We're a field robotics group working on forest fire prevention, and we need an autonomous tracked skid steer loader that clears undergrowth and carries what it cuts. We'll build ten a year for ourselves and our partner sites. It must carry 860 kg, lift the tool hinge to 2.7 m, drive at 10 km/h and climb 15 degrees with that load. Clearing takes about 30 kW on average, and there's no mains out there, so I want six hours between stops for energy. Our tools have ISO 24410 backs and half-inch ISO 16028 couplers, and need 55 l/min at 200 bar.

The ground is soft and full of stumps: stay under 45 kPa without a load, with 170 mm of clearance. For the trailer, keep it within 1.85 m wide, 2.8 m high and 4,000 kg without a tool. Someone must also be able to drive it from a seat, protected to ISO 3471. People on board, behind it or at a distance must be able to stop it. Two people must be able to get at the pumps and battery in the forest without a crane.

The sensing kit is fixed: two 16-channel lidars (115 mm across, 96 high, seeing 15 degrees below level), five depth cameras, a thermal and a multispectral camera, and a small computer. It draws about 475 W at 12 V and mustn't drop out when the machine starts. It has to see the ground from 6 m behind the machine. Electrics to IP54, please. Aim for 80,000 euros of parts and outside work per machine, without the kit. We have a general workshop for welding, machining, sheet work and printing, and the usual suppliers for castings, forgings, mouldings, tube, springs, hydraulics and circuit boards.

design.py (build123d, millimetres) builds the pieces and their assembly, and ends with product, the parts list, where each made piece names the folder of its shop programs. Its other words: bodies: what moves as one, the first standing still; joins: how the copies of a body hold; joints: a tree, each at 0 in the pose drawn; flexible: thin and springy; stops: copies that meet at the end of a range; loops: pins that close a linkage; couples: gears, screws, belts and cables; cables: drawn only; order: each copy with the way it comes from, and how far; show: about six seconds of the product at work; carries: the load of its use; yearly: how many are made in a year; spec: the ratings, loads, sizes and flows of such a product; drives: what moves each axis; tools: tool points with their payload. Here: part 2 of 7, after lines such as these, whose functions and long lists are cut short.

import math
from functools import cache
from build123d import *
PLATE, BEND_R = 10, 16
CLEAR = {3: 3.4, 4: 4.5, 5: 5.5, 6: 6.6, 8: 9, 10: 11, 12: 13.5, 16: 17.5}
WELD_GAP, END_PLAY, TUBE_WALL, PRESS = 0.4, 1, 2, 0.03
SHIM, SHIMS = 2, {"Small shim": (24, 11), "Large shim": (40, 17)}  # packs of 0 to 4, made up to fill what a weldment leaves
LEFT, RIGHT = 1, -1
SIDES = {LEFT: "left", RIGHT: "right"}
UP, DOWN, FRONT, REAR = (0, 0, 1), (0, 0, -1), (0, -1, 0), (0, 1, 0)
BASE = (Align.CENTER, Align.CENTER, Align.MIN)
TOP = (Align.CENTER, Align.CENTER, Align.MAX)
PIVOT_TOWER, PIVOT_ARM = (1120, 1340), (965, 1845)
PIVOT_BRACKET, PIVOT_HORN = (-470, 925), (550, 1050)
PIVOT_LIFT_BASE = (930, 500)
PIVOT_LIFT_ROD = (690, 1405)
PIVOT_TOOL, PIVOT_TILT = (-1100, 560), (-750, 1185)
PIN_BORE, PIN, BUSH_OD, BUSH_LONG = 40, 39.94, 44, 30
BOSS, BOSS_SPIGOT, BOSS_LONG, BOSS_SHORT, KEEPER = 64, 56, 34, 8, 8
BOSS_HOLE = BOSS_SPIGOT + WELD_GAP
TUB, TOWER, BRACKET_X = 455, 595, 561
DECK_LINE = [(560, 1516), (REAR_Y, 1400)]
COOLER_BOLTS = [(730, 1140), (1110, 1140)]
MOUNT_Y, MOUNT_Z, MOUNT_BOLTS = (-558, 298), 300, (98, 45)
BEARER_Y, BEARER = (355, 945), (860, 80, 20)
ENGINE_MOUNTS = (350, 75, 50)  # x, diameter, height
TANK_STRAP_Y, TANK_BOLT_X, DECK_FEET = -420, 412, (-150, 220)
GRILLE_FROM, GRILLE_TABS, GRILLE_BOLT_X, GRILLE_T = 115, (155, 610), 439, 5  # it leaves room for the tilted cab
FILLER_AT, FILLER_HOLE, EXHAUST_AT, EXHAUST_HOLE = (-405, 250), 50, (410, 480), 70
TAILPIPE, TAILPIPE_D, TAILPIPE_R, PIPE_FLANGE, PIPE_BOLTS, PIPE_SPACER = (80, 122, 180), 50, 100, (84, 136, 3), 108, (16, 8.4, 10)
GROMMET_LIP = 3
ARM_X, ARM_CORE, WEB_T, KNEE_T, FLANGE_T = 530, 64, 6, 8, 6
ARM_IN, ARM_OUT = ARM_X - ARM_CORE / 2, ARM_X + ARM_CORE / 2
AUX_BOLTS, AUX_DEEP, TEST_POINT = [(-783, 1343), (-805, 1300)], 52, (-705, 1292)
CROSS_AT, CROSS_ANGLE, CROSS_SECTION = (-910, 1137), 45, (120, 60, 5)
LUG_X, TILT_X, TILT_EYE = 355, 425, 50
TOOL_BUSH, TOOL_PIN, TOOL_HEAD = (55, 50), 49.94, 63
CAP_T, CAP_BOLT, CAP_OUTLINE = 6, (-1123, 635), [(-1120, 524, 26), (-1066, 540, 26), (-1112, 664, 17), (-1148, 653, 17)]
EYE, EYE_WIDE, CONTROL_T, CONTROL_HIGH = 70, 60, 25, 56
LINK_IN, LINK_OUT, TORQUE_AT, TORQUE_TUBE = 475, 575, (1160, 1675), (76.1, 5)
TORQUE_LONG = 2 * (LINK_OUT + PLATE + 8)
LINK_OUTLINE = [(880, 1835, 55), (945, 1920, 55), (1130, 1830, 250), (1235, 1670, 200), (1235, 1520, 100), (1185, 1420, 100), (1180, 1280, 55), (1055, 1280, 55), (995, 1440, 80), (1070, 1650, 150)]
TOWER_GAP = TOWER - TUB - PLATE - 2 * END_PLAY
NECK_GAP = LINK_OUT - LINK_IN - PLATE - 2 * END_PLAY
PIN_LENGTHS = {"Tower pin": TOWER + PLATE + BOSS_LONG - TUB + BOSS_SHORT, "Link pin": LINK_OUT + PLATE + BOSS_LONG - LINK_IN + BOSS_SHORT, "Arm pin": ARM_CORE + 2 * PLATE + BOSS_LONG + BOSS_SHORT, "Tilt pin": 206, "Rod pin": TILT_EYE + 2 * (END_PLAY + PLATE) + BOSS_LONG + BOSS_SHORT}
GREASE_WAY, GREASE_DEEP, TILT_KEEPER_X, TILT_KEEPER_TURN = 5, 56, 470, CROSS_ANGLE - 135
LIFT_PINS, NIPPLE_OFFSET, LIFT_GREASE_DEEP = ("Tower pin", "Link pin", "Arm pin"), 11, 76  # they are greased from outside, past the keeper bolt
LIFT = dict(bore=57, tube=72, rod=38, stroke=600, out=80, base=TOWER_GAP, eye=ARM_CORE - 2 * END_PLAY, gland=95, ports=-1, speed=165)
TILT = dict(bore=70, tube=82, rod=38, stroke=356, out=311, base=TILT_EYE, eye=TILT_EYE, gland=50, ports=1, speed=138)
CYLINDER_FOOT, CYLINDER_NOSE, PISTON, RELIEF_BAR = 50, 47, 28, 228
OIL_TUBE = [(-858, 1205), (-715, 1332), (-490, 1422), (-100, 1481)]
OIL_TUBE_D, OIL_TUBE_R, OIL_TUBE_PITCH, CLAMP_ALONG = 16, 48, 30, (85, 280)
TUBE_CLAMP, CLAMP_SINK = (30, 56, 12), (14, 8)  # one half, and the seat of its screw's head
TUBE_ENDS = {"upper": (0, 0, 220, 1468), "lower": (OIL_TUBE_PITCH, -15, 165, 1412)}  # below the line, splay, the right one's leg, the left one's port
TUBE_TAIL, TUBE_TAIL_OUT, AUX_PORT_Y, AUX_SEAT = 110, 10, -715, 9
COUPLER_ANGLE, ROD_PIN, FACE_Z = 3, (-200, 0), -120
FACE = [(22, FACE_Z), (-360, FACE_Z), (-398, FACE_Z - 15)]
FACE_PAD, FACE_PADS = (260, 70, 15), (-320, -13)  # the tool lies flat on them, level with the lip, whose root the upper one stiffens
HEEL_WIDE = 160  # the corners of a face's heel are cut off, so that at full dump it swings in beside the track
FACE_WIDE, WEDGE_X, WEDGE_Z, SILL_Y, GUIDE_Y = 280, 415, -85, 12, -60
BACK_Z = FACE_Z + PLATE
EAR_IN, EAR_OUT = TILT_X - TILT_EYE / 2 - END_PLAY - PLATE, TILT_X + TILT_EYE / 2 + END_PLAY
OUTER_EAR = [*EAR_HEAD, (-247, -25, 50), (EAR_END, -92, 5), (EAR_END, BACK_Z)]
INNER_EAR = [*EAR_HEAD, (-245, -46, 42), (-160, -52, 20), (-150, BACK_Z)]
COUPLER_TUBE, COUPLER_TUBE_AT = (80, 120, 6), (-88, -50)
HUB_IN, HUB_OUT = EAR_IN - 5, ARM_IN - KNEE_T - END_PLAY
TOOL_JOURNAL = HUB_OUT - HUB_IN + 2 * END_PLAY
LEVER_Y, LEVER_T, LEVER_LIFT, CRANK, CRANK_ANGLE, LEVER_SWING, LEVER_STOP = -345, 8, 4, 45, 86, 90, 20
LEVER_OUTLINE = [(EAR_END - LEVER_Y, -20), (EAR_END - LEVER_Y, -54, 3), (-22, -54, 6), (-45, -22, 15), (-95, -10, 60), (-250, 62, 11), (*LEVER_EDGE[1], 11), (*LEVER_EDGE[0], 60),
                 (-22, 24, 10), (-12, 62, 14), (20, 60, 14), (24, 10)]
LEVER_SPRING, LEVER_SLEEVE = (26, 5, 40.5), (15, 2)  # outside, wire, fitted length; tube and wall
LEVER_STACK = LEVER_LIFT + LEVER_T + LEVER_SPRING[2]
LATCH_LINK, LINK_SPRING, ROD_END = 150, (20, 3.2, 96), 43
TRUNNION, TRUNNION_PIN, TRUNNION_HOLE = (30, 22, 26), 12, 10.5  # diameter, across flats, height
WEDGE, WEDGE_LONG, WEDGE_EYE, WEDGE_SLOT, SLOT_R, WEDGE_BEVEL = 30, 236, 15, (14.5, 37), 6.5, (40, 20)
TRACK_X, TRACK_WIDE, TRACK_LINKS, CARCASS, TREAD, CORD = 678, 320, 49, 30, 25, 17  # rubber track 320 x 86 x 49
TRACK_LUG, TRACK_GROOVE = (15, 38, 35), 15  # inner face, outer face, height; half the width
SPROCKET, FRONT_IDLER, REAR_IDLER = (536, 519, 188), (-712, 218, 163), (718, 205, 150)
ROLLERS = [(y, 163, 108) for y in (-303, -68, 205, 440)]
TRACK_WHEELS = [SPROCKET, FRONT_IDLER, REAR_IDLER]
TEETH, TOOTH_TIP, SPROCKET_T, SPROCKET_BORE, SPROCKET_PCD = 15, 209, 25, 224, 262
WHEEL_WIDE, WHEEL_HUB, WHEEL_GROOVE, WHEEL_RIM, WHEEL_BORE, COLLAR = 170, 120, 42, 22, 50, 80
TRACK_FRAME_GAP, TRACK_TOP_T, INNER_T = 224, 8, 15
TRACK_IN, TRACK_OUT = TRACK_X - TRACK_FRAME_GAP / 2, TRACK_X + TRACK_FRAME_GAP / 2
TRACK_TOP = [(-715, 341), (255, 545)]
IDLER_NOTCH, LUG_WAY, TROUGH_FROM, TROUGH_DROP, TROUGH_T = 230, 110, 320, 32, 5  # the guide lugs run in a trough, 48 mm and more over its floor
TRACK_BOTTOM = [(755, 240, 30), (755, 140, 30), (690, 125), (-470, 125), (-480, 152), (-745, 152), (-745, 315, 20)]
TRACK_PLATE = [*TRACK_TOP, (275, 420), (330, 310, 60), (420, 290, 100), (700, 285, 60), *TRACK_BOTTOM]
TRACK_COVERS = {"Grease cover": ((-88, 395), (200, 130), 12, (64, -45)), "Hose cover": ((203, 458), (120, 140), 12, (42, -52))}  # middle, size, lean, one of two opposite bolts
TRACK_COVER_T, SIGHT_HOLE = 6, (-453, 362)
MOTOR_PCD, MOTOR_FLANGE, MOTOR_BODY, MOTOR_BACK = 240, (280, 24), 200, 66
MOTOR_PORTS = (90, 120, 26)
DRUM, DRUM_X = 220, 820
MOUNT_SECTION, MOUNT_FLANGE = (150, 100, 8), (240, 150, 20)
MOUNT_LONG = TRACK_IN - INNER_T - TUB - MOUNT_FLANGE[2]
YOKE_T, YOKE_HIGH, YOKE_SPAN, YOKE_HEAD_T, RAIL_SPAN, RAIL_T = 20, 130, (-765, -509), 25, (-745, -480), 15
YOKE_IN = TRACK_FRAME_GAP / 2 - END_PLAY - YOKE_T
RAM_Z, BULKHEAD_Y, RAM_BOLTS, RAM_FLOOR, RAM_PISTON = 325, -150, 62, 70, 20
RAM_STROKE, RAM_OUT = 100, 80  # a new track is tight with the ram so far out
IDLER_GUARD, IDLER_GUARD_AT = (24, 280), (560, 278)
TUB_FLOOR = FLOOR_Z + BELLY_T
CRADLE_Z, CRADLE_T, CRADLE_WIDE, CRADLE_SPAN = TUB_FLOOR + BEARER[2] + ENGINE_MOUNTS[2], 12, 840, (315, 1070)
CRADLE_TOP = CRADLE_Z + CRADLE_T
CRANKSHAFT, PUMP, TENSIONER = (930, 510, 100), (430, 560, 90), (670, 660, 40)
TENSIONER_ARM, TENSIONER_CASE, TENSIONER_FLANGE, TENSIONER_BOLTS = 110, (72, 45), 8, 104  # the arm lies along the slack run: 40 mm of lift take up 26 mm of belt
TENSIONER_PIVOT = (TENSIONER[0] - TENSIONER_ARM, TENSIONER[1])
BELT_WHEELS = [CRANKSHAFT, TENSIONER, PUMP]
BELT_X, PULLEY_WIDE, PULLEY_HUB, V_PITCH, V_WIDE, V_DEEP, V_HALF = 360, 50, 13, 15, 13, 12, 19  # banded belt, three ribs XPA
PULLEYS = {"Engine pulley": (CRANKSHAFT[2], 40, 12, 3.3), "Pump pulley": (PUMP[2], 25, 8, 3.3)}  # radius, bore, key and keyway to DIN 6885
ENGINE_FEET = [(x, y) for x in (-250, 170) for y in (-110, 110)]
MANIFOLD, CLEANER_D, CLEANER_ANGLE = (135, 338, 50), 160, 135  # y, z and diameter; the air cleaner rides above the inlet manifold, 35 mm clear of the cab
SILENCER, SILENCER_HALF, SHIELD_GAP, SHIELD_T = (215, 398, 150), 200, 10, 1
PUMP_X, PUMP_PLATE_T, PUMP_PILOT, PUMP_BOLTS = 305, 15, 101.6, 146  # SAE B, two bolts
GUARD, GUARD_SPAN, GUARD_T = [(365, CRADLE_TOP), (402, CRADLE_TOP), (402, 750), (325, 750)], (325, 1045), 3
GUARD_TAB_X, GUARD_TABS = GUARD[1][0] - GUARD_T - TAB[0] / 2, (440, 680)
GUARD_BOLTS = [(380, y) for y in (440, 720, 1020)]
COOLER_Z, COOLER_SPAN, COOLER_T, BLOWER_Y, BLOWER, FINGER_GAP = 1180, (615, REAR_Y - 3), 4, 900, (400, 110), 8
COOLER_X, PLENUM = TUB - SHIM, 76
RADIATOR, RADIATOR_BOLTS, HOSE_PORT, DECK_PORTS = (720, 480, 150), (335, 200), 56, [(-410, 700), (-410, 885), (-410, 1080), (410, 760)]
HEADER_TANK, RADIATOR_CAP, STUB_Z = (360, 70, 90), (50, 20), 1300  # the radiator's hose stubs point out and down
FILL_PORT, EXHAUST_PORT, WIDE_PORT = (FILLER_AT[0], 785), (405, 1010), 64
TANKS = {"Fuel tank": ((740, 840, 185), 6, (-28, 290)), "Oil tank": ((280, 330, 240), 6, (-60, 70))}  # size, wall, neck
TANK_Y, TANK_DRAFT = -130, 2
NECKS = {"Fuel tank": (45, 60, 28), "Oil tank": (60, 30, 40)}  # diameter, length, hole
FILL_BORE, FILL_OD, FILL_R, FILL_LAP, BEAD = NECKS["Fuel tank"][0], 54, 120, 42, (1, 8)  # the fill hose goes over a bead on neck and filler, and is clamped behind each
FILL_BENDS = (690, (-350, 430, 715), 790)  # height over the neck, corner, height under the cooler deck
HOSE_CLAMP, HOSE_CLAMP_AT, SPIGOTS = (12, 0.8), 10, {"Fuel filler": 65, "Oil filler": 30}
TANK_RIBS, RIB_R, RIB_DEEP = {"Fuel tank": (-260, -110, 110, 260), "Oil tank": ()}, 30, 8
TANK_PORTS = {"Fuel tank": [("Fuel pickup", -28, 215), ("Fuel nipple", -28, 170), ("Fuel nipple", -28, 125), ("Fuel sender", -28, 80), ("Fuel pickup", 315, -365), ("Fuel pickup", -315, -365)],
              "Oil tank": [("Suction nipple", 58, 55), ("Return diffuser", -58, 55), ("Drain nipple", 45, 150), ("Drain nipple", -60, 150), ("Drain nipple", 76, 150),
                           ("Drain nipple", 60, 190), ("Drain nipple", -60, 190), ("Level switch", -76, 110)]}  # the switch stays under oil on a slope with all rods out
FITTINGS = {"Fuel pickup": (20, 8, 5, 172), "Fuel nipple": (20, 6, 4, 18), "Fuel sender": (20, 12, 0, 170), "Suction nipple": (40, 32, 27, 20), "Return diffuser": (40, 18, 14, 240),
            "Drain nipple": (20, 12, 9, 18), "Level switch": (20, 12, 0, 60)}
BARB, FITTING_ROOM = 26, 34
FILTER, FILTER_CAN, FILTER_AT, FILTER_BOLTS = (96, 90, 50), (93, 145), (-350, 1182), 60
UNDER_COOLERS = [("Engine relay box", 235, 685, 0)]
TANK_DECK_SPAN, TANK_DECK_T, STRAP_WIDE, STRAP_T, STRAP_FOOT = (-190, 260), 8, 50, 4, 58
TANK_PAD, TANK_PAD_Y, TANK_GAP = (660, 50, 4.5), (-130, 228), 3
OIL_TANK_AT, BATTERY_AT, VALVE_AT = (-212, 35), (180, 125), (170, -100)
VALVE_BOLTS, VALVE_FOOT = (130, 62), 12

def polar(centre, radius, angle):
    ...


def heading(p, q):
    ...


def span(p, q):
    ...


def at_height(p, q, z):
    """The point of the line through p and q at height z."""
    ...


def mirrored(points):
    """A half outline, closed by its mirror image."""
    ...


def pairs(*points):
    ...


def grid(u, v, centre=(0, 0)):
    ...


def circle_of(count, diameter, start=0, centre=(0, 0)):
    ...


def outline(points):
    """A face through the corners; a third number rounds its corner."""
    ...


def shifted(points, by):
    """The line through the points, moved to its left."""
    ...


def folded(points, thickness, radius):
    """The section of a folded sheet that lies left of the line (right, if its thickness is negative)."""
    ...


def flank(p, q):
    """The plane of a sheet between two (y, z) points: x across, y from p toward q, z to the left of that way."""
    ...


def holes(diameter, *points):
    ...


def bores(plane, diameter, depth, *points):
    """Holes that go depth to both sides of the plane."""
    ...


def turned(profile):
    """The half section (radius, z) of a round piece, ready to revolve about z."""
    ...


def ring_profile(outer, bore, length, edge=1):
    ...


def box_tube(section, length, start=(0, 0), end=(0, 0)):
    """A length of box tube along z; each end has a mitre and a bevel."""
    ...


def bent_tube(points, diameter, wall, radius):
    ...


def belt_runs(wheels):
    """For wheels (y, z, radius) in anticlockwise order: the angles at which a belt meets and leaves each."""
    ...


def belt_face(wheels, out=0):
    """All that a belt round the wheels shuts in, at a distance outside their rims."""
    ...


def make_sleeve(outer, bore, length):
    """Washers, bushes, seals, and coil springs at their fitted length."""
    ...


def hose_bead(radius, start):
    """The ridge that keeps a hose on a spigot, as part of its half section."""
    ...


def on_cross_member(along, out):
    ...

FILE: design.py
@cache
def make_tilt_lug():
    back = -CROSS_SECTION[1] / 2
    with BuildPart() as lug:
        with BuildSketch(Plane.YZ):
            add(outline([on_cross_member(-45, back), on_cross_member(62, back), on_cross_member(62, 10), (*on_cross_member(110, -36), 20), (*on_cross_member(205, -38), 42),
                         (*on_cross_member(190, -145), 45), on_cross_member(-45, back - 15)]))
            holes(BOSS_HOLE, PIVOT_TILT)
        extrude(amount=PLATE)
    return lug.part


SLEEVES = {"Tip sleeve": (BOSS, TOOL_BUSH[1], ARM_CORE + 2 * KNEE_T), "Tilt sleeve": (BOSS, PIN_BORE, ARM_OUT + KNEE_T + 8 - EAR_OUT), "Neck sleeve": (EYE, BUSH_OD, NECK_GAP),
           "Link sleeve": (EYE, BUSH_OD, TOWER_GAP), "Control link eye": (EYE, BUSH_OD, EYE_WIDE), "Coupler hub": (EYE, TOOL_BUSH[0], HUB_OUT - HUB_IN)}


@cache
def make_tip_sleeve():
    with BuildPart() as sleeve:
        revolve(turned(ring_profile(*SLEEVES["Tip sleeve"])), Axis.Z)
    return sleeve.part


@cache
def make_tilt_sleeve():
    with BuildPart() as sleeve:
        revolve(turned(ring_profile(*SLEEVES["Tilt sleeve"])), Axis.Z)
        bores(Plane.XZ, CLEAR[KEEPER], BOSS, (0, TILT_KEEPER_X - EAR_OUT))
    return sleeve.part


@cache
def make_neck_sleeve():
    with BuildPart() as sleeve:
        revolve(turned(ring_profile(*SLEEVES["Neck sleeve"])), Axis.Z)
    return sleeve.part


@cache
def make_link_sleeve():
    with BuildPart() as sleeve:
        revolve(turned(ring_profile(*SLEEVES["Link sleeve"])), Axis.Z)
    return sleeve.part


@cache
def make_control_link_eye():
    with BuildPart() as sleeve:
        revolve(turned(ring_profile(*SLEEVES["Control link eye"])), Axis.Z)
    return sleeve.part


@cache
def make_control_link():
    length = span(PIVOT_BRACKET, PIVOT_HORN)
    with BuildPart() as bar:
        with BuildSketch():
            Rectangle(length, CONTROL_HIGH, align=(Align.MIN, Align.CENTER))
            holes(EYE + WELD_GAP, (0, 0), (length, 0))
        extrude(amount=CONTROL_T / 2, both=True)
    return bar.part


@cache
def make_link_plate():
    with BuildPart() as plate:
        with BuildSketch(Plane.YZ):
            add(outline(LINK_OUTLINE))
            holes(BOSS_HOLE, PIVOT_ARM)
            holes(EYE + WELD_GAP, PIVOT_TOWER)
            holes(TORQUE_TUBE[0] + WELD_GAP, TORQUE_AT)
        extrude(amount=PLATE)
    return plate.part


def make_torque_tube():
    return make_sleeve(TORQUE_TUBE[0], TORQUE_TUBE[0] - 2 * TORQUE_TUBE[1], TORQUE_LONG)


def grease_bore(deep):
    """The half section of a grease way with its nipple's thread, from its point to its mouth at z = 0."""
    return [(0, deep + 6), (3.5, deep + 3.9), (3.5, 10), (4, 10), (4, 0)]


def pin_profile(name):
    length = PIN_LENGTHS[name]
    return [(PIN / 2 - 2, 0), (PIN / 2, 2), (PIN / 2, length - 2), (PIN / 2 - 2, length), (0, length), *([(0, 0)] if name in LIFT_PINS else grease_bore(GREASE_DEEP))]


def nipple_at(name):
    return Pos(NIPPLE_OFFSET, 0, PIN_LENGTHS[name]) if name in LIFT_PINS else Rot(180, 0, 0)


def grease_outlet(name):
    return PIN_LENGTHS[name] - LIFT_GREASE_DEEP if name in LIFT_PINS else GREASE_DEEP


def keeper_at(name):
    return TILT_KEEPER_X - LUG_X if name == "Tilt pin" else PIN_LENGTHS[name] - BOSS_LONG / 2


@cache
def make_pivot_pin(name):
    start = NIPPLE_OFFSET * (name in LIFT_PINS)
    with BuildPart() as pin:
        revolve(turned(pin_profile(name)), Axis.Z)
        bores(Plane.XZ, CLEAR[KEEPER], PIN, (0, keeper_at(name)))
        if start:
            revolve(nipple_at(name) * Rot(180, 0, 0) * turned([*grease_bore(LIFT_GREASE_DEEP), (0, 0)]), Axis((start, 0, 0), UP), mode=Mode.SUBTRACT)
        bores(Plane.YZ.offset(PIN / 2), GREASE_WAY, PIN / 2 - start, (0, grease_outlet(name)))
    return pin.part


TOOL_PIN_LONG, TOOL_GREASE_DEEP = TOOL_JOURNAL + ARM_CORE + 2 * KNEE_T, 52


def tool_pin_profile():
    r, R, tip = TOOL_PIN / 2, TOOL_HEAD / 2, TOOL_PIN_LONG
    return [(R - 2, -PLATE), (R, 2 - PLATE), (R, 0), (r + 0.8, 0), (r, 0.8), (r, tip - 1), (r - 1, tip), (8, tip), (8, tip - 38), (7, tip - 38), (7, tip - 46), (0, tip - 50.2),
            *[(x, z - PLATE) for x, z in grease_bore(TOOL_GREASE_DEEP)]]


@cache
def make_tool_pin():
    with BuildPart() as pin:
        revolve(turned(tool_pin_profile()), Axis.Z)
        bores(Plane.YZ.offset(TOOL_PIN / 2), GREASE_WAY, TOOL_PIN / 2, (0, TOOL_GREASE_DEEP - PLATE))
    return pin.part


@cache
def make_pin_cap():
    with BuildPart() as cap:
        with BuildSketch(Plane.YZ):
            add(outline(CAP_OUTLINE))
            holes(CLEAR[16], PIVOT_TOOL)
            holes(CLEAR[8], CAP_BOLT)
        extrude(amount=CAP_T)
    return cap.part


@cache
def make_grease_nipple():
    with BuildPart() as nipple:  # DIN 71412 A, M8 x 1
        with BuildSketch():
            RegularPolygon(4.5, 6, major_radius=False)
        extrude(amount=3)
        revolve(turned([(1, -5.5), (4, -5.5), (4, 0), (2.3, 3), (2.3, 6), (3.25, 7.5), (2, 10.5), (1, 10.5)]), Axis.Z)
    return nipple.part


def rod_pin():
    return polar(PIVOT_TOOL, -ROD_PIN[0], 180 + COUPLER_ANGLE)


CYLINDERS = {"lift": {**LIFT, "closed": span(PIVOT_LIFT_BASE, PIVOT_LIFT_ROD) - LIFT["out"]}, "tilt": {**TILT, "closed": span(PIVOT_TILT, rod_pin()) - TILT["out"]}}


@cache
def make_barrel(kind):
    c = CYLINDERS[kind]
    front = c["closed"] - CYLINDER_NOSE
    seal, R = front - c["gland"], c["tube"] / 2
    foot = seal - c["stroke"] - PISTON
    with BuildPart() as barrel:
        revolve(outline([(22, 0), (22, c["eye"] / 2 - 6), (CYLINDER_FOOT - 10, c["eye"] / 2 - 6), (CYLINDER_FOOT - 10, R - 4), (CYLINDER_FOOT - 6, R), (front - 30, R), (front - 30, R - 5), (front, R - 5),
                         (front, c["rod"] / 2 + 0.05), (seal, c["rod"] / 2 + 0.05), (seal, c["bore"] / 2), (foot, c["bore"] / 2), (foot, 0)]), Axis.X)
        Cylinder(EYE / 2, c["base"])
        with Locations(*[Location((x, c["ports"] * (R - 4), 0), (-90 * c["ports"], 0, 0)) for x in (foot + 16, seal - 14)]):
            Cylinder(13, 16, align=BASE)  # oil ports
        Cylinder(PIN_BORE / 2 + 0.02, c["base"], mode=Mode.SUBTRACT)
    return barrel.part


@cache
def make_rod(kind):
    c = CYLINDERS[kind]
    tail = c["closed"] - CYLINDER_NOSE - c["gland"] - c["stroke"] - PISTON
    with BuildPart() as rod:
        revolve(outline([(tail, 0), (tail, c["bore"] / 2 - 0.05), (tail + PISTON, c["bore"] / 2 - 0.05), (tail + PISTON, c["rod"] / 2), (c["closed"] - 25, c["rod"] / 2), (c["closed"] - 25, 0)]), Axis.X)
        with Locations((c["closed"], 0)):
            Cylinder(EYE / 2, c["eye"])
            Cylinder(PIN_BORE / 2 + 0.02, c["eye"], mode=Mode.SUBTRACT)
    return rod.part


def oil_tube_path(level, s):
    below, splay, leg, port_z = TUBE_ENDS[level]
    run = shifted(OIL_TUBE, -below)
    if s == RIGHT:
        corner = at_height(*run[:2], OIL_TUBE[0][1])
        front = [(leg, *corner), (0, *corner), (0, *run[1])]
    else:
        front = [(TUBE_CLAMP[2] - AUX_DEEP / 2, y, port_z) for y in (AUX_PORT_Y - AUX_SEAT, AUX_PORT_Y + TUBE_TAIL / 2)]
    return [*front, *[(0, *p) for p in run[2:]], (-s * TUBE_TAIL_OUT, *polar(run[-1], TUBE_TAIL, heading(*run[-2:]) + splay))]


@cache
def make_oil_tube(level, s):
    return bent_tube(oil_tube_path(level, s), OIL_TUBE_D, TUBE_WALL, OIL_TUBE_R)


@cache
def make_tube_clamp():
    with BuildPart() as clamp:  # half of a twin clamp, DIN 3015-3
        Box(*TUBE_CLAMP, align=BASE)
        bores(Plane.YZ, OIL_TUBE_D, TUBE_CLAMP[0], *pairs((OIL_TUBE_PITCH / 2, 0)))
        with Locations((0, 0, TUBE_CLAMP[2])):
            CounterBoreHole(CLEAR[8] / 2, CLAMP_SINK[0] / 2, CLAMP_SINK[1])
    return clamp.part


def make_auxiliary_block():
    with BuildPart() as block:  # flat-face couplers, ISO 16028
        extrude(Plane.YZ * outline([(-830, 1278, 12), (-760, 1290, 12), (-735, 1540, 20), (-800, 1545, 20)]), amount=12, dir=(-1, 0, 0))
        extrude(Plane.YZ * outline([(-816, 1385, 12), (-750, 1385, 12), (-735, 1540, 20), (-800, 1545, 20)]), amount=AUX_DEEP, dir=(-1, 0, 0))
        for z, d, reach in ((1412, 36, 85), (1468, 36, 70), (1520, 24, 40)):
            with Locations(Location((-30, -790, z), (105, 0, 0))):
                Cylinder(d / 2 - 4, reach, align=BASE)
                with Locations((0, 0, reach - 28)):
                    Cylinder(d / 2, 22, align=BASE)
        with Locations(*[Location((-AUX_DEEP / 2, AUX_PORT_Y, z), (90, 0, 0)) for *rest, z in TUBE_ENDS.values()]):
            Cylinder(12, 40, align=BASE)  # stud couplings, ISO 8434-1, 16S
            Cylinder(OIL_TUBE_D / 2 + 0.15, AUX_SEAT, align=BASE, mode=Mode.SUBTRACT)
        bores(Plane.YZ, CLEAR[8], 12, *AUX_BOLTS)
    return block.part


# ---- Quick coupler
@cache
def make_coupler_face():
    with BuildPart() as face:
        extrude(Plane.YZ * folded(FACE, -PLATE, BEND_R), amount=FACE_WIDE / 2, both=True)
        chamfer(face.edges().filter_by(Axis.Z).group_by(Axis.Y)[-1], (FACE_WIDE - HEEL_WIDE) / 2)
        bores(Plane.XY.offset(FACE_Z), 10, PLATE, (0, LEVER_Y))
    return face.part


@cache
def make_face_pad():
    with BuildPart() as pad:
        with BuildSketch() as blank:
            Rectangle(*FACE_PAD[:2])
            chamfer(blank.vertices().group_by(Axis.Y)[-1], (FACE_PAD[0] - HEEL_WIDE) / 2)
            fillet(blank.vertices(), 8)
            SlotCenterPoint((0, -FACE_PAD[1] / 2), (0, LEVER_Y - FACE_PADS[0]), 20, mode=Mode.SUBTRACT)  # room for the tap of the lever's bolt
        extrude(amount=-FACE_PAD[2])
    return pad.part


def ear(points):
    with BuildPart() as plate:
        with BuildSketch(Plane.YZ):
            add(outline(points))
            holes(EYE + WELD_GAP, (0, 0))
            holes(BOSS_HOLE, ROD_PIN)
        extrude(amount=PLATE)
    return plate.part


@cache
def make_outer_ear():
    return ear(OUTER_EAR)


@cache
def make_inner_ear():
    return ear(INNER_EAR)


def wedge_plate(width):
    with BuildPart() as plate:
        with BuildSketch(Plane.XZ):
            add(outline(mirrored([(width / 2, BACK_Z), (width / 2, -57, 4)])))
            holes(WEDGE + 0.6, (0, WEDGE_Z))
        extrude(amount=-PLATE)
    return plate.part


@cache
def make_coupler_sill():
    return wedge_plate(HEEL_WIDE)


@cache
def make_wedge_guide():
    with BuildPart() as plate:
        with BuildSketch(Plane.XZ):
            add(outline(mirrored([(TILT_EYE / 2 + END_PLAY, BACK_Z), (TILT_EYE / 2 + END_PLAY, -57)])))
            with Locations((WEDGE_X - TILT_X - WEDGE / 2, WEDGE_Z)):
                SlotCenterToCenter(WEDGE, WEDGE + 0.6, mode=Mode.SUBTRACT)
        extrude(amount=PLATE / 2, both=True)
    return plate.part


def make_coupler_tube():
    return box_tube(COUPLER_TUBE, 2 * EAR_IN)


@cache
def make_coupler_hub():
    with BuildPart() as sleeve:
        revolve(turned(ring_profile(*SLEEVES["Coupler hub"])), Axis.Z)
    return sleeve.part


@cache
def make_latch_lever():
    with BuildPart() as lever:
        with BuildSketch():
            add(outline(LEVER_OUTLINE))
            Circle(34)
            holes(LEVER_SLEEVE[0] + 0.3, (0, 0))
            holes(TRUNNION_PIN + 0.3, polar((0, 0), CRANK, CRANK_ANGLE))
        extrude(amount=LEVER_T / 2, both=True)
    return lever.part


@cache
def make_lever_stop():
    with BuildPart() as stop:
        Cylinder(LEVER_STOP / 2, LEVER_LIFT + LEVER_T, align=BASE)
    return stop.part


def make_lever_sleeve():
    return make_sleeve(LEVER_SLEEVE[0], LEVER_SLEEVE[0] - 2 * LEVER_SLEEVE[1], LEVER_STACK)


def trunnion_profile():
    r, low = TRUNNION_PIN / 2, -LEVER_T - 0.2
    return [(0, low - 3), (r - 0.4, low - 3), (r, low - 2.6), (r, low - 1.3), (4.5, low - 1.3), (4.5, low), (r, low), (r, 0), (TRUNNION[0] / 2, 0), (TRUNNION[0] / 2, TRUNNION[2] - 1), (TRUNNION[0] / 2 - 1, TRUNNION[2]), (0, TRUNNION[2])]


@cache
def make_trunnion():
    with BuildPart() as trunnion:
        revolve(turned(trunnion_profile()), Axis.Z)
        Box(TRUNNION[0], TRUNNION[1], 3 * TRUNNION[2], mode=Mode.INTERSECT)
        bores(Plane.XZ, TRUNNION_HOLE, TRUNNION[0], (0, TRUNNION[2] / 2))
    return trunnion.part


@cache
def make_rod_end():
    with BuildPart() as end:  # DIN ISO 12240-4, M10 female
        Cylinder(14, 14)
        revolve(outline([(0, 10), (7, 10), (7, ROD_END - 7), (9.5, ROD_END - 7), (9.5, ROD_END), (5, ROD_END), (5, ROD_END - 20), (0, ROD_END - 20)]).rotate(Axis.Z, 180), Axis.Y)
        Cylinder(5.02, 14, mode=Mode.SUBTRACT)
    return end.part


def wedge_profile():
    r, tip = WEDGE / 2, WEDGE_LONG - WEDGE_EYE
    return [(0, -WEDGE_EYE), (r - 1, -WEDGE_EYE), (r, 1 - WEDGE_EYE), (r, tip - 1), (r - 1, tip), (0, tip)]


@cache
def make_wedge():
    tip = WEDGE_LONG - WEDGE_EYE
    with BuildPart() as wedge:
        revolve(turned(wedge_profile()), Axis.Z)
        slot = outline(mirrored([(WEDGE_SLOT[0] / 2, -WEDGE_EYE), (WEDGE_SLOT[0] / 2, WEDGE_SLOT[1] - WEDGE_EYE, SLOT_R)]))
        extrude(Plane.YZ * slot, amount=WEDGE, both=True, mode=Mode.SUBTRACT)
        bores(Plane.XZ, 10 - PRESS, WEDGE, (0, 0))
        start = (-WEDGE / 2, tip - WEDGE_BEVEL[0])
        extrude(Plane.YZ * outline([start, polar(start, 60, 90 - WEDGE_BEVEL[1]), (-WEDGE / 2, tip + 20)]), amount=WEDGE, both=True, mode=Mode.SUBTRACT)
    return wedge.part


def make_test_point():
    with BuildPart() as point:
        with BuildSketch():
            RegularPolygon(15, 6, major_radius=False)
        extrude(amount=10)
        Cylinder(9, 30, align=BASE)
        Cylinder(4, 8, align=TOP)
    return point.part


# ---- Undercarriages
def on_track(run, out):
    """The point that lies run along the track's cords and out from its inner face."""
    arcs = belt_runs(TRACK_WHEELS)
    while True:
        for wheel, following, (meets, leaves) in zip(TRACK_WHEELS, [*TRACK_WHEELS[1:], TRACK_WHEELS[0]], arcs):
            arc = math.radians(leaves - meets) * (wheel[2] + CORD)
            if run < arc:
                return polar(wheel, wheel[2] + out, meets + math.degrees(run / (wheel[2] + CORD)))
            straight = span(polar(wheel, wheel[2], leaves), polar(following, following[2], leaves))
            if run < arc + straight:
                return polar(polar(wheel, wheel[2] + out, leaves), run - arc, leaves + 90)
            run -= arc + straight


def make_track():
    pitch = belt_face(TRACK_WHEELS, CORD).outer_wire().length / TRACK_LINKS
    inside = belt_face(TRACK_WHEELS)
    carcass = belt_face(TRACK_WHEELS, CARCASS - 1) - inside

    def blocks(phase, foot, head, low, high):
        return [outline([on_track((k + phase) * pitch + u, v) for u, v in ((-foot, low), (foot, low), (head, high), (-head, high))]) for k in range(TRACK_LINKS)]

    def bars(phase):
        shape = ((-17, CARCASS), (-13, CARCASS + TREAD), (13, CARCASS + TREAD), (17, CARCASS))
        return outline([on_track((k / 2 + phase) * pitch + u, v) for k in range(2 * TRACK_LINKS) for u, v in shape]) - inside

    with BuildPart() as track:
        extrude(Plane.YZ * (carcass - blocks(0, 25, 17, -4, 24)), amount=TRACK_GROOVE, both=True)
        for s, phase in ((LEFT, 1), (RIGHT, 1.25)):
            extrude(Plane.YZ.offset(s * TRACK_GROOVE) * bars(phase), amount=TRACK_WIDE / 2 - TRACK_GROOVE, dir=(s, 0, 0))
            extrude([Plane.YZ.offset(s * TRACK_LUG[0]) * lug for lug in blocks(0.5, 21, 12, 8, -TRACK_LUG[2])], amount=TRACK_LUG[1] - TRACK_LUG[0], dir=(s, 0, 0))
    return track.part


@cache
def make_sprocket():
    root = SPROCKET[2]
    tooth = ((root, -5.8, 4), (TOOTH_TIP, -2.8, 5), (TOOTH_TIP, 2.8, 5), (root, 5.8, 4))
    with BuildPart() as sprocket:
        with BuildSketch():
            add(outline([(*polar((0, 0), r, a + k * 360 / TEETH), corner) for k in range(TEETH) for r, a, corner in tooth]))
            holes(SPROCKET_BORE, (0, 0))
            holes(CLEAR[12], *circle_of(8, SPROCKET_PCD))
        extrude(amount=SPROCKET_T)
    return sprocket.part


MOTOR_FACE = TRACK_X - SPROCKET_T / 2 - TRACK_IN


@cache
def make_drive_motor():
    with BuildPart() as case:
        revolve(turned([(0, -MOTOR_BACK), (MOTOR_BODY / 2 - 8, -MOTOR_BACK), (MOTOR_BODY / 2, 8 - MOTOR_BACK), (MOTOR_BODY / 2, 0), (MOTOR_FLANGE[0] / 2, 0), (MOTOR_FLANGE[0] / 2, MOTOR_FLANGE[1] + 6),
                        (125, MOTOR_FLANGE[1] + 16), (125, MOTOR_FACE - 21), (80, MOTOR_FACE - 21), (80, MOTOR_FACE + 100), (0, MOTOR_FACE + 100)]), Axis.Z)
        with Locations((0, 0, -MOTOR_BACK)):
            Box(*MOTOR_PORTS, align=TOP)  # loop ports, brake port and encoder socket
        bores(Plane.XY, 16, MOTOR_FLANGE[1], *circle_of(8, MOTOR_PCD, 22.5))
    return case.part


@cache
def make_drive_hub():
    end = DRUM_X - TRACK_X + SPROCKET_T / 2
    with BuildPart() as hub:
        revolve(turned([(80.05, -20), (148, -20), (148, 0), (SPROCKET_BORE / 2 - 0.25, 0), (SPROCKET_BORE / 2 - 0.25, SPROCKET_T), (DRUM / 2, SPROCKET_T + 2), (DRUM / 2, end - 18), (DRUM / 2 - 5, end - 13),
                        (50, end - 13), (46, end - 6), (0, end - 6), (0, 100.05), (80.05, 100.05)]), Axis.Z)
        with BuildSketch(Plane.XY.offset(end - 13)):
            with PolarLocations(76, 6):
                RegularPolygon(15, 6, major_radius=False)
        extrude(amount=13)
        bores(Plane.XY, 12, 20, *circle_of(8, SPROCKET_PCD))
    return hub.part


@cache
def make_wheel(radius):
    rim, hub, face = radius - WHEEL_RIM, WHEEL_HUB / 2, WHEEL_WIDE / 2
    half = [(radius - WHEEL_GROOVE, WHEEL_GROOVE), (radius, WHEEL_GROOVE), (radius, face - 3), (radius - 3, face), (rim, face), (rim - 30, hub), (WHEEL_BORE / 2 + 0.04, hub)]
    with BuildPart() as wheel:  # without its bearings, oil room and face seals
        revolve(turned([*half, *[(r, -z) for r, z in reversed(half)]]), Axis.Z)
    return wheel.part


SHAFT_HALF, SHAFT_THREAD = TRACK_FRAME_GAP / 2 - SHIM, 34


def shaft_with_collars(shoulder, end):
    """A wheel's shaft: the collars hold the seals and reach to the shoulder, beyond which the end lies."""
    hub, R = WHEEL_HUB / 2 + 0.2, COLLAR / 2
    half = [(WHEEL_BORE / 2, hub), (R, hub), (R, hub + 14), (R - 8, hub + 22), (R - 8, shoulder - 1), (R - 9, shoulder), *end]
    with BuildPart() as shaft:
        revolve(turned([*half, *[(r, -z) for r, z in reversed(half)]]), Axis.Z)
    return shaft.part


@cache
def make_wheel_shaft():
    return shaft_with_collars(SHAFT_HALF, [(8, SHAFT_HALF), (8, SHAFT_HALF - SHAFT_THREAD), (0, SHAFT_HALF - SHAFT_THREAD)])


@cache
def make_idler_shaft():
    shoulder, tip = YOKE_IN - END_PLAY, YOKE_IN + YOKE_T - END_PLAY
    return shaft_with_collars(shoulder, [(PIN / 2, shoulder), (PIN / 2, tip - 1), (PIN / 2 - 1, tip), (0, tip)])


def cover_place(name):
    middle, size, lean, bolt = TRACK_COVERS[name]
    return Pos(*middle) * Rot(0, 0, lean)


def cover_bolts(name):
    u, v = TRACK_COVERS[name][3]
    return [tuple((cover_place(name) * Pos(way * u, way * v)).position)[:2] for way in SIDES]


@cache
def make_outer_track_plate():
    with BuildPart() as plate:
        with BuildSketch(Plane.YZ):
            add(outline(TRACK_PLATE))
            holes(CLEAR[16], *[wheel[:2] for wheel in (*ROLLERS, REAR_IDLER)])
            holes(50, SIGHT_HOLE)
            for name, (middle, size, lean, bolt) in TRACK_COVERS.items():
                with Locations(cover_place(name)):
                    RectangleRounded(0.55 * size[0], 0.55 * size[1], 12, mode=Mode.SUBTRACT)
                holes(10, *cover_bolts(name))
        extrude(amount=PLATE)
    return plate.part

@cache
def make_inner_track_plate():
    with BuildPart() as plate:
        with BuildSketch(Plane.YZ):
            add(outline([*TRACK_TOP, (400, 643, 100), (690, 712, 152), (690, 330, 100), *TRACK_BOTTOM]))
            holes(CLEAR[16], *[wheel[:2] for wheel in (*ROLLERS, REAR_IDLER)], *circle_of(8, MOTOR_PCD, 22.5, SPROCKET))
            holes(MOTOR_BODY + 0.6, SPROCKET[:2])
        extrude(amount=INNER_T)
    return plate.part


@cache
def make_track_frame_top():
    length, half, idler = span(*TRACK_TOP), TRACK_FRAME_GAP / 2 + PLATE, WHEEL_WIDE / 2 + 5
    with BuildPart() as top:
        extrude(outline([(LUG_WAY / 2, length), (LUG_WAY / 2, IDLER_NOTCH, 15), (idler, IDLER_NOTCH, 15), (idler, 0), (half, 0), (half, length)]), amount=TRACK_TOP_T / 2, both=True)
    return top.part


@cache
def make_trough_floor():
    with BuildPart() as floor:
        Box(TRACK_FRAME_GAP, span(*TRACK_TOP) - TROUGH_FROM, TROUGH_T, align=(Align.CENTER, Align.MIN, Align.MIN))
    return floor.part


@cache
def make_idler_guard():
    with BuildPart() as strip:
        with BuildSketch():
            Rectangle(*IDLER_GUARD)
        extrude(amount=TRACK_TOP_T)
    return strip.part


@cache
def make_track_cover(name):
    middle, size, lean, bolt = TRACK_COVERS[name]
    with BuildPart() as cover:
        with BuildSketch(Plane.YZ):
            with Locations(cover_place(name)):
                RectangleRounded(*size, 10)
            holes(CLEAR[10], *cover_bolts(name))
        extrude(amount=TRACK_COVER_T)
    return cover.part


@cache
def make_bulkhead():
    with BuildPart() as plate:
        with BuildSketch(Plane.XZ):
            Rectangle(TRACK_FRAME_GAP, 110)
            holes(41, (0, 0))
            holes(CLEAR[12], *pairs((RAM_BOLTS, 0)))
        extrude(amount=-YOKE_T)
    return plate.part


@cache
def make_slide_rail(width):
    with BuildPart() as rail:
        with BuildSketch():
            Rectangle(width, RAIL_SPAN[1] - RAIL_SPAN[0])
        extrude(amount=RAIL_T)
    return rail.part


@cache
def make_track_mount():
    return box_tube(MOUNT_SECTION, MOUNT_LONG)


@cache
def make_mount_flange():
    with BuildPart() as flange:
        with BuildSketch():
            RectangleRounded(*MOUNT_FLANGE[:2], 15)
            holes(16, *grid(*MOUNT_BOLTS))
            holes(30, (0, 0))
        extrude(amount=MOUNT_FLANGE[2])
    return flange.part


@cache
def make_yoke_arm(set_screw=True):
    front, rear = (y - FRONT_IDLER[0] for y in YOKE_SPAN)
    with BuildPart() as arm:
        with BuildSketch(Plane.YZ):
            add(outline([(front, -YOKE_HIGH / 2, 15), (rear, -YOKE_HIGH / 2, 3), (rear, YOKE_HIGH / 2, 3), (front, YOKE_HIGH / 2, 15)]))
            SlotCenterPoint((front, 0), (0, 0), PIN_BORE + 0.2, mode=Mode.SUBTRACT)  # the track pulls the idler into its root
        extrude(amount=YOKE_T)
        if set_screw:
            with Locations((YOKE_T / 2, 0, 0)):
                Cylinder(5, YOKE_HIGH / 2, align=BASE, mode=Mode.SUBTRACT)
    return arm.part


@cache
def make_yoke_head():
    with BuildPart() as head:
        with BuildSketch(Plane.XZ):
            add(outline(mirrored([(YOKE_IN, 170), (YOKE_IN, 270), (40, RAM_Z + 30, 15)])))
            holes(CLEAR[16], (0, RAM_Z))
        extrude(amount=-YOKE_HEAD_T)
    return head.part


RAM_LONG = BULKHEAD_Y - YOKE_SPAN[1]


@cache
def make_grease_ram():
    front, gland = RAM_LONG - RAM_OUT - 10, RAM_FLOOR + RAM_STROKE + RAM_PISTON
    with BuildPart() as ram:  # the recoil spring lies round the barrel, under a sleeve
        revolve(turned([(0, -52), (5, -52), (5, -36), (20, -36), (20, 0), (48, 0), (48, 230), (30, 236), (30, front), (20.05, front), (20.05, gland), (24.05, gland), (24.05, RAM_FLOOR), (0, RAM_FLOOR)]), Axis.Z)
        with BuildSketch():
            SlotOverall(2 * RAM_BOLTS + 36, 50)
        extrude(amount=18)
        bores(Plane.XY, 12, 18, *pairs((RAM_BOLTS, 0)))
    return ram.part


@cache
def make_ram_rod():
    tail = RAM_FLOOR + RAM_OUT
    with BuildPart() as rod:
        revolve(turned([(0, tail), (24, tail), (24, tail + RAM_PISTON), (20, tail + RAM_PISTON), (20, RAM_LONG), (8, RAM_LONG), (8, RAM_LONG - 30), (0, RAM_LONG - 30)]), Axis.Z)
    return rod.part


@cache
def make_set_screw(d, length):
    with BuildPart() as screw:
        Cylinder(d / 2, length, align=TOP)
        with BuildSketch():
            RegularPolygon(d / 4, 6, major_radius=False)
        extrude(amount=-0.5 * d, mode=Mode.SUBTRACT)
    return screw.part


# ---- Engine bay
def make_cradle():
    with BuildPart() as cradle:
        with BuildSketch():
            with Locations((0, sum(CRADLE_SPAN) / 2)):
                RectangleRounded(CRADLE_WIDE, CRADLE_SPAN[1] - CRADLE_SPAN[0], 25)
            with Locations((-30, 560)):
                RectangleRounded(520, 340, 50, mode=Mode.SUBTRACT)
            with Locations((-40, CRANKSHAFT[0])):
                RectangleRounded(300, 150, 40, mode=Mode.SUBTRACT)
            holes(CLEAR[12], *pairs(*[(ENGINE_MOUNTS[0], y) for y in BEARER_Y]), *[(x, y + CRANKSHAFT[0]) for x, y in ENGINE_FEET])
            holes(8, *GUARD_BOLTS)
        extrude(amount=CRADLE_T)
    return cradle.part


def make_pump_bracket():
    with BuildPart() as plate:
        with BuildSketch(Plane.YZ):
            add(outline([(320, CRADLE_TOP), (720, CRADLE_TOP), (720, 620, 40), (600, 735, 40), (520, 735, 40), (455, 670, 40), (320, 670, 60)]))
            holes(PUMP_PILOT + 0.3, PUMP[:2])
            holes(12, *circle_of(2, PUMP_BOLTS, 0, PUMP))
            holes(TENSIONER_CASE[0] + 1, TENSIONER_PIVOT)
            holes(10, *circle_of(2, TENSIONER_BOLTS, 90, TENSIONER_PIVOT))
        extrude(amount=PUMP_PLATE_T)
    return plate.part


@cache
def make_pump_gusset():
    with BuildPart() as plate:
        extrude(Plane.XZ * outline([(0, 0), (0, 140), (-15, 140), (-65, 15), (-65, 0)]), amount=PLATE / 2, both=True)
    return plate.part


@cache
def make_buffer(diameter, height, thread_d, stud, top_stud=0):
    with BuildPart() as buffer:
        Cylinder(diameter / 2, height, align=BASE)
        Cylinder(thread_d / 2, stud, align=TOP)
        with Locations((0, 0, height)):
            if top_stud:
                Cylinder(thread_d / 2, top_stud, align=BASE)
            else:
                Cylinder(thread_d / 2, 1.5 * thread_d, align=TOP, mode=Mode.SUBTRACT)
    return buffer.part


def lump(x, y, z, radius):
    """A rounded block of a casting, between the limits given."""
    section = outline([(y[0], z[0], radius), (y[1], z[0], radius), (y[1], z[1], radius), (y[0], z[1], radius)])
    extrude(Plane.YZ.offset(x[0]) * section, amount=x[1] - x[0], dir=(1, 0, 0))


def drum(x, y, z, diameter):
    """A cylinder that lies along x."""
    with Locations(Location((sum(x) / 2, y, z), (0, 90, 0))):
        Cylinder(diameter / 2, x[1] - x[0])


def make_engine_block():
    foot = CRADLE_TOP - CRANKSHAFT[1]
    with BuildPart() as engine:
        lump((-290, 205), (-90, 90), (foot + 8, -90), 25)  # sump
        lump((-320, 230), (-125, 125), (-110, 110), 40)  # crankcase
        lump((-320, 230), (-90, 90), (100, 300), 10)
        lump((-310, 220), (-110, 110), (300, 385), 8)  # head
        lump((-290, 200), (-75, 75), (360, 445), 30)
        lump((-365, -320), (-130, 110), (-90, 250), 70)  # timing gears
        drum((230, 310), 0, 0, 380)  # flywheel housing
        drum((-390, -365), 0, 0, 140)
        for x in (-230, -110, 10, 130):
            lump((x - 8, x + 8), (-108, 108), (100, 300), 5)
            lump((x + 20, x + 60), (-135, 135), (320, 355), 10)
        drum((-220, 200), -MANIFOLD[0], *MANIFOLD[1:])  # inlet manifold
        drum((-220, 200), *MANIFOLD)  # exhaust manifold
        drum((-60, 60), 165, 250, 140)  # turbocharger
        lump((-300, -130), (-190, -80), (120, 230), 15)  # injection pump
        drum((-130, -70), -160, 160, 40)  # stop solenoid
        lump((-240, 200), (-98, -86), (380, 395), 3)  # rail of the glow plugs
        drum((220, 245), -70, 350, 18)  # coolant temperature sender
        lump((-80, -60), (-150, -120), (30, 50), 8)  # oil pressure switch
        with Locations(*[(*p, foot) for p in ENGINE_FEET]):
            Box(60, 50, 130, align=BASE)
        bores(Plane.XY.offset(foot), 12, 25, *ENGINE_FEET)
        bores(Plane.YZ.offset(310), 40.1, 60, (0, 0))
    return engine.part


def make_air_cleaner():
    y, z, diameter = MANIFOLD
    at = polar((-y, z), (diameter + CLEANER_D) / 2, CLEANER_ANGLE)
    with BuildPart() as cleaner:
        drum((-200, 150), *at, CLEANER_D)
        drum((-240, -200), *at, 140)
        drum((150, 200), *at, 60)
    return cleaner.part


def make_silencer():
    with BuildPart() as silencer:
        drum((-SILENCER_HALF, SILENCER_HALF), *SILENCER)
        drum((SILENCER_HALF, 250), *SILENCER[:2], TAILPIPE_D)
    return silencer.part


def make_heat_shield():
    r, half = SILENCER[2] / 2 + SHIELD_GAP, SILENCER_HALF + SHIELD_GAP
    end = [(r, half), (20, half), (20, SILENCER_HALF), (0, SILENCER_HALF), (0, half + SHIELD_T), (r + SHIELD_T, half + SHIELD_T)]
    with BuildPart() as shield:  # over the silencer's top, back and closed end
        revolve(turned([(r, -SILENCER_HALF), *end, (r + SHIELD_T, -SILENCER_HALF)]), Axis.Z)
        split(bisect_by=Plane.YZ.offset(-25), keep=Keep.TOP)
    return shield.part


def tailpipe_path():
    below, above, back = TAILPIPE
    return [(0, 0, -below), (0, 0, above), (0, back, above)]


def make_tailpipe():
    return bent_tube(tailpipe_path(), TAILPIPE_D, TUBE_WALL, TAILPIPE_R)


def make_tailpipe_flange():
    wide, long, thickness = PIPE_FLANGE
    with BuildPart() as flange:
        with BuildSketch():
            RectangleRounded(wide, long, 20)
            holes(TAILPIPE_D + WELD_GAP, (0, 0))
            holes(CLEAR[8], *circle_of(2, PIPE_BOLTS, 90))
        extrude(amount=thickness)
    return flange.part


def make_alternator():
    with BuildPart() as alternator:
        drum((-330, -190), 190, 30, 130)
        drum((-365, -330), 190, 30, 65)
    return alternator.part


def make_starter():
    with BuildPart() as starter:
        drum((20, 230), -175, -20, 100)
        drum((110, 230), -175, 45, 55)
    return starter.part


PULLEY_X, SHAFT_END = BELT_X - PULLEY_WIDE / 2 - PULLEY_HUB, PULLEY_WIDE + PULLEY_HUB - 1


@cache
def make_keyed_shaft(name, start):
    radius, bore, key, keyway = PULLEYS[name]
    end = SHAFT_END
    with BuildPart() as shaft:
        revolve(turned([(0, start - 50), (bore / 2, start - 50), (bore / 2, start + 1), (bore / 2 + 5, start + 1), (bore / 2 + 5, 0), (bore / 2 - 0.02, 0), (bore / 2 - 0.02, end), (5, end), (5, end - 25), (0, end - 25)]), Axis.Z)
        with Locations((bore / 2, 0, end / 2)):
            Box(6, key - 0.04, 40)
    return shaft.part


def vee(middle, radius, depth):
    narrow = V_WIDE / 2 - depth * math.tan(math.radians(V_HALF))
    return [(radius, middle - V_WIDE / 2), (radius - depth, middle - narrow), (radius - depth, middle + narrow), (radius, middle + V_WIDE / 2)]


def pulley_rim(radius):
    return [(radius, -PULLEY_WIDE / 2), *[p for k in (-1, 0, 1) for p in vee(k * V_PITCH, radius, V_DEEP)], (radius, PULLEY_WIDE / 2)]


def pulley_profile(name):
    radius, bore, key, keyway = PULLEYS[name]
    low, high = -PULLEY_WIDE / 2 - PULLEY_HUB, PULLEY_WIDE / 2
    return [(bore / 2, low), (44, low), (45, low + 1), (45, -high), *pulley_rim(radius), (bore / 2 + 0.5, high), (bore / 2, high - 0.5)]


@cache
def make_pulley(name):
    radius, bore, key, keyway = PULLEYS[name]
    with BuildPart() as pulley:
        revolve(turned(pulley_profile(name)), Axis.Z)
        Box(bore / 2 + keyway, key, 2 * PULLEY_WIDE, align=(Align.MIN, Align.CENTER, Align.CENTER), mode=Mode.SUBTRACT)
    return pulley.part


def make_belt():
    arcs, half = belt_runs(BELT_WHEELS), V_PITCH + V_WIDE / 2 + 1
    section = outline([(3, half), (3, -half), (0, -half), *[p for k in (-1, 0, 1) for p in vee(k * V_PITCH, 0, V_DEEP - 2)], (0, half)])
    with BuildPart() as belt:
        for wheel, following, (meets, leaves) in zip(BELT_WHEELS, [*BELT_WHEELS[1:], BELT_WHEELS[0]], arcs):
            start, end = (Pos(*wheel[:2]) * Rot(0, 0, angle) * Pos(wheel[2], 0) * (Plane.XZ * section) for angle in (meets, leaves))
            revolve(start, Axis((*wheel[:2], 0), UP), leaves - meets)
            extrude(end, amount=span(polar(wheel, wheel[2], leaves), polar(following, following[2], leaves)), dir=polar((0, 0), 1, leaves + 90))
    return belt.part


def make_tensioner_arm():
    diameter, deep = TENSIONER_CASE
    with BuildPart() as arm:
        Cylinder(diameter / 2, deep, align=TOP)  # holds the torsion spring, behind the bracket and clear of the belt
        with BuildSketch():
            Circle(diameter / 2 + 4)
            SlotCenterToCenter(TENSIONER_BOLTS, 28, rotation=90)
            holes(CLEAR[10], *circle_of(2, TENSIONER_BOLTS, 90))
        extrude(amount=TENSIONER_FLANGE)
        with BuildSketch(Plane.XY.offset(2)):
            SlotCenterPoint((TENSIONER_ARM / 2, 0), (0, 0), 44)
        extrude(amount=12)
        with Locations((TENSIONER_ARM, 0, 14)):
            Cylinder(15, PULLEY_WIDE + 1, align=BASE)
    return arm.part


def make_tensioner_wheel():
    with BuildPart() as wheel:
        revolve(turned([(15.05, -PULLEY_WIDE / 2), *pulley_rim(TENSIONER[2]), (15.05, PULLEY_WIDE / 2)]), Axis.Z)
    return wheel.part


def make_pump_stack():
    with BuildPart() as pump:
        drum((0, 9), 0, 0, PUMP_PILOT)
        lump((-20, 0), (-88, 88), (-60, 60), 45)
        drum((-75, -20), 0, 0, 115)
        for x in (-240, -435):  # a swash-plate pump for each track, with its servo and ports
            lump((x, x + 170), (-85, 85), (-85, 85), 30)
            lump((x + 35, x + 135), (-50, 50), (70, 135), 10)
            for y in (-1, 1):
                drum((x + 30, x + 140), 70 * y, 105, 44)
        lump((-265, -240), (-95, 95), (-75, 75), 20)
        lump((-560, -435), (-55, 55), (-65, 65), 40)  # gear pump, SAE A
        drum((-640, -560), 0, 0, 95)  # charge filter
        bores(Plane.YZ, CLEAR[12], 20, *circle_of(2, PUMP_BOLTS))
        bores(Plane.YZ, PULLEYS["Pump pulley"][1] + 0.1, 45, (0, 0))
    return pump.part


def make_belt_guard():
    with BuildPart() as guard:
        extrude(Plane.XZ.offset(-GUARD_SPAN[0]) * folded(GUARD, GUARD_T, 4), amount=GUARD_SPAN[1] - GUARD_SPAN[0], dir=REAR)
        bores(Plane.XY.offset(CRADLE_TOP), CLEAR[8], GUARD_T, *GUARD_BOLTS)
    return guard.part


@cache
def make_guard_cap():
    (inner, top), outer, foot = GUARD[-1], GUARD[1][0], CRADLE_TOP + GUARD_T
    with BuildPart() as cap:
        with BuildSketch(Plane.XZ):
            add(outline([(*p, 7) for p in ((inner, foot), (outer, foot), (outer, top), (inner, top))]))
            holes(CLEAR[8], *[(GUARD_TAB_X, z) for z in GUARD_TABS])
        extrude(amount=GUARD_T / 2, both=True)
    return cap.part


BLOWER_BOLTS = circle_of(4, BLOWER[0] + 40, 45, (0, BLOWER_Y))


def make_cooler_deck():
    top = Plane.XY.offset(COOLER_Z)
    with BuildPart() as deck:
        extrude(Plane.XZ.offset(-COOLER_SPAN[0]) * folded(mirrored([(-COOLER_X, 1115), (-COOLER_X, COOLER_Z)]), -COOLER_T, 5), amount=COOLER_SPAN[1] - COOLER_SPAN[0], dir=REAR)
        bores(top, BLOWER[0] - 20, COOLER_T, (0, BLOWER_Y))
        bores(top, CLEAR[8], COOLER_T, *grid(*RADIATOR_BOLTS, (0, BLOWER_Y)), *BLOWER_BOLTS, *circle_of(2, FILTER_BOLTS, 0, FILTER_AT))
        bores(top, HOSE_PORT, COOLER_T, *DECK_PORTS)
        bores(top, WIDE_PORT, COOLER_T, FILL_PORT, EXHAUST_PORT)
        bores(Plane.YZ, CLEAR[8], TUB, *COOLER_BOLTS)
        unit_holes(top, COOLER_T, UNDER_COOLERS)
    return deck.part


def make_radiator():
    wide, deep, high = RADIATOR
    with BuildPart() as radiator:
        Box(wide - 100, deep - 20, high - 10, align=BASE)
        Box(wide - 104, deep - 24, PLENUM, align=BASE, mode=Mode.SUBTRACT)  # the shroud spreads the blower's air over the whole core
        with BuildSketch():
            with Locations(*pairs((wide / 2 - 25, 0))):
                RectangleRounded(54, deep, 12)
        extrude(amount=high)
        with Locations((0, 0, high - 10)):
            with GridLocations(0, 20, 1, 22):
                Box(wide - 110, 8, 8, mode=Mode.SUBTRACT)
        with BuildSketch(Plane.XY.offset(high - 10)):  # the header tank is filled half way, and takes up the hot coolant's growth
            with Locations((0, -deep / 2)):
                RectangleRounded(*HEADER_TANK[:2], 12)
        extrude(amount=HEADER_TANK[2])
        with Locations((0, -deep / 2, high - 10 + HEADER_TANK[2])):
            Cylinder(RADIATOR_CAP[0] / 2, RADIATOR_CAP[1], align=BASE)
        bores(Plane.XY, 8, 16, *grid(*RADIATOR_BOLTS))
    return radiator.part


def make_oil_cooler():
    wide, deep, high = RADIATOR
    with BuildPart() as cooler:
        with Locations((0, 0, high + 5)):
            Box(wide - 80, deep - 140, 40, align=BASE)
        with BuildSketch(Plane.XY.offset(high)):
            with Locations(*pairs((wide / 2 - 25, 0))):
                RectangleRounded(40, deep - 120, 12)
        extrude(amount=50)
        with Locations((0, 0, high + 45)):
            with GridLocations(0, 20, 1, 16):
                Box(wide - 110, 8, 8, mode=Mode.SUBTRACT)
    return cooler.part


def make_blower():
    diameter, deep = BLOWER
    with BuildPart() as blower:  # rotor and shroud as one piece
        revolve(turned([(diameter / 2 - 10, 0), (diameter / 2 + 32, 0), (diameter / 2 + 32, 5), (diameter / 2 - 4, 5), (diameter / 2 - 4, deep), (diameter / 2 - 10, deep)]), Axis.Z)
        with Locations((0, 0, 15)):
            Cylinder(65, deep - 5, align=BASE)
        with PolarLocations(diameter / 4 + 20, 7):
            with Locations(Location((0, 0, 50), (35, 0, 0))):
                Box(diameter / 2 - 75, 85, 4)
        with Locations((0, 0, deep - 5)):
            with PolarLocations(0, 2, angular_range=180):
                Box(diameter - 14, 12, 8)
        for radius in range(72, diameter // 2 - 12, FINGER_GAP + 3):  # rings of the finger guard
            add(Pos(0, 0, deep - 3) * make_sleeve(2 * radius + 6, 2 * radius, 3))
        bores(Plane.XY, CLEAR[8], 5, *circle_of(4, diameter + 40, 45))
    return blower.part


def make_return_filter():
    with BuildPart() as oil_filter:
        with BuildSketch():
            RectangleRounded(*FILTER[:2], 8)
        extrude(amount=FILTER[2])
        with Locations((0, 0, FILTER[2])):
            Cylinder(FILTER_CAN[0] / 2, FILTER_CAN[1], align=BASE)
        fillet(oil_filter.edges().group_by(Axis.Z)[-1], 12)
        bores(Plane.XY, 8, 16, *circle_of(2, FILTER_BOLTS))
    return oil_filter.part


def tank_body(name, inset=0):
    """A tank's outside, or what lies inset from it."""
    (wide, long, high), wall, neck = TANKS[name]
    r, foot, top = NECKS[name][0] / 2 - inset, high - inset, high + NECKS[name][1] - inset
    with BuildPart() as body:
        with BuildSketch(Plane.XY.offset(high / 2)):
            RectangleRounded(wide - 2 * inset, long - 2 * inset, 50 - inset)
        extrude(amount=high / 2 - inset, both=True, taper=TANK_DRAFT)
        fillet([*body.edges().group_by(Axis.Z)[0], *body.edges().group_by(Axis.Z)[-1]], 25 - inset)
        for x in TANK_RIBS[name]:
            bores(Plane.XZ, 2 * (RIB_R + inset), long, (x, RIB_DEEP - RIB_R), (x, high + RIB_R - RIB_DEEP))
        if name == "Fuel tank":
            stub = [(r, foot, 5 + inset), *hose_bead(r, high + NECKS[name][1] - BEAD[1] - 10), (r, top, 9 - inset)]
        else:
            stub = [(r + 0.8, foot, 5 + inset), (r, top, 8 - inset)]
        spout = [(0, foot - 2), (r + 20, foot - 2), (r + 20, foot), *stub, (0, top)]
        revolve(Pos(*neck) * turned(spout), Axis((*neck, 0), UP))
    return body.part


def tank_ports(name):
    """Each port's fitting, and its place on the tank's outside."""
    wide, long, high = TANKS[name][0]
    if name == "Fuel tank":
        return [(fitting, Pos(x, y, high)) for fitting, x, y in TANK_PORTS[name]]
    return [(fitting, Location((x, long / 2 - abs(z - high / 2) * math.tan(math.radians(TANK_DRAFT)), z), (math.copysign(TANK_DRAFT, z - high / 2) - 90, 0, 0))) for fitting, x, z in TANK_PORTS[name]]


@cache
def make_tank(name):
    size, wall, neck = TANKS[name]
    with BuildPart() as tank:
        add(tank_body(name))
        add(tank_body(name, wall), mode=Mode.SUBTRACT)
        bores(Plane.XY.offset(size[2] + NECKS[name][1]), NECKS[name][2], wall + 1, neck)
        for fitting, place in tank_ports(name):
            bores(Plane(place), FITTINGS[fitting][0], wall + 1, (0, 0))
    return tank.part


@cache
def make_fitting(name):
    """Its spigot widens the bush by 1, and a bead behind the bush keeps it in."""
    hole, barb, bore, reach = FITTINGS[name]
    r, bead, tube = hole / 2 - GROMMET_LIP + 0.5, -TANKS["Oil tank"][1] - 2 * GROMMET_LIP, hole / 2 - GROMMET_LIP - 1
    with BuildPart() as fitting:
        revolve(turned([(bore / 2, -reach), (tube, -reach), (tube, bead - 4), (r + 0.5, bead - 1), (r, bead), (r, 0), (hole / 2 + GROMMET_LIP, 0), (hole / 2 + GROMMET_LIP, 3),
                        (barb / 2, 3), (barb / 2, BARB - 6), (barb / 2 + 0.6, BARB - 6), (barb / 2, BARB), (bore / 2, BARB)]), Axis.Z)
    return fitting.part


def hat(wide, high, thickness, radius):
    half = [(-wide / 2 - STRAP_FOOT, 0), (-wide / 2, 0), (-wide / 2, high)]
    return Plane.XZ * folded(mirrored(half), thickness, radius)


def strap_bolt(name):
    return TANK_BOLT_X if name == "Fuel tank" else TANKS[name][0][1] / 2 + 30


@cache
def make_strap(name):
    wide, long, high = TANKS[name][0]
    with BuildPart() as strap:
        extrude(hat(wide if name == "Fuel tank" else long, high, STRAP_T, 5), amount=STRAP_WIDE / 2, both=True)
        bores(Plane.XY, CLEAR[8], STRAP_T, *pairs((strap_bolt(name), 0)))
    return strap.part


OIL_STRAP_BOLTS = circle_of(2, 2 * strap_bolt("Oil tank"), 90, OIL_TANK_AT)
FUEL_NECK = (TANKS["Fuel tank"][2][0], TANKS["Fuel tank"][2][1] + TANK_Y)
DECK = flank(*DECK_LINE).location
FILLER = DECK * Pos(*FILLER_AT, GRILLE_T)
FILL_ENDS = [Pos(*FUEL_NECK, TUB_FLOOR + TANKS["Fuel tank"][0][2] + NECKS["Fuel tank"][1] - FILL_LAP), FILLER * Pos(0, 0, GROMMET_LIP - SPIGOTS["Fuel filler"] + FILL_LAP) * Rot(180, 0, 0)]


def make_fill_hose():
    """It falls all the way from the filler to the tank."""
    low, high = FILL_ENDS
    kink = at_height(*[tuple((high * Pos(0, 0, along)).position)[:0:-1] for along in (0, 1)], FILL_PORT[1])[0]
    return bent_tube([low.position, (*FUEL_NECK, FILL_BENDS[0]), FILL_BENDS[1], (*FILL_PORT, FILL_BENDS[2]), (*FILL_PORT, kink), high.position], FILL_OD, (FILL_OD - FILL_BORE) / 2, FILL_R)


@cache
def make_hose_clamp():
    wide, thickness = HOSE_CLAMP
    with BuildPart() as clamp:  # DIN 3017-1, drawn tight
        Cylinder(FILL_OD / 2 + thickness / 2, wide, align=BASE)
        drum((-12, 12), FILL_OD / 2 + 4, wide / 2, 10)
        Cylinder(FILL_OD / 2 - thickness / 2, wide, align=BASE, mode=Mode.SUBTRACT)
    return clamp.part


def make_tank_deck():
    wide, long, high = TANKS["Fuel tank"][0]
    top = Plane.XY.offset(high + TANK_GAP)
    with BuildPart() as deck:
        extrude(Pos(0, TANK_DECK_SPAN[0], 0) * hat(wide, high + TANK_GAP, TANK_DECK_T, 10), amount=TANK_DECK_SPAN[1] - TANK_DECK_SPAN[0], dir=REAR)
        bores(Plane.XY, CLEAR[8], TANK_DECK_T, *pairs(*[(TANK_BOLT_X, y) for y in DECK_FEET]))
        bores(top, 74, TANK_DECK_T, FUEL_NECK)
        bores(top, FITTING_ROOM, TANK_DECK_T, *[(x, y + TANK_Y) for fitting, x, y in TANK_PORTS["Fuel tank"] if y + TANK_Y > TANK_DECK_SPAN[0]])
        bores(top, 8, TANK_DECK_T, *OIL_STRAP_BOLTS, *grid(*VALVE_BOLTS, VALVE_AT))
    return deck.part
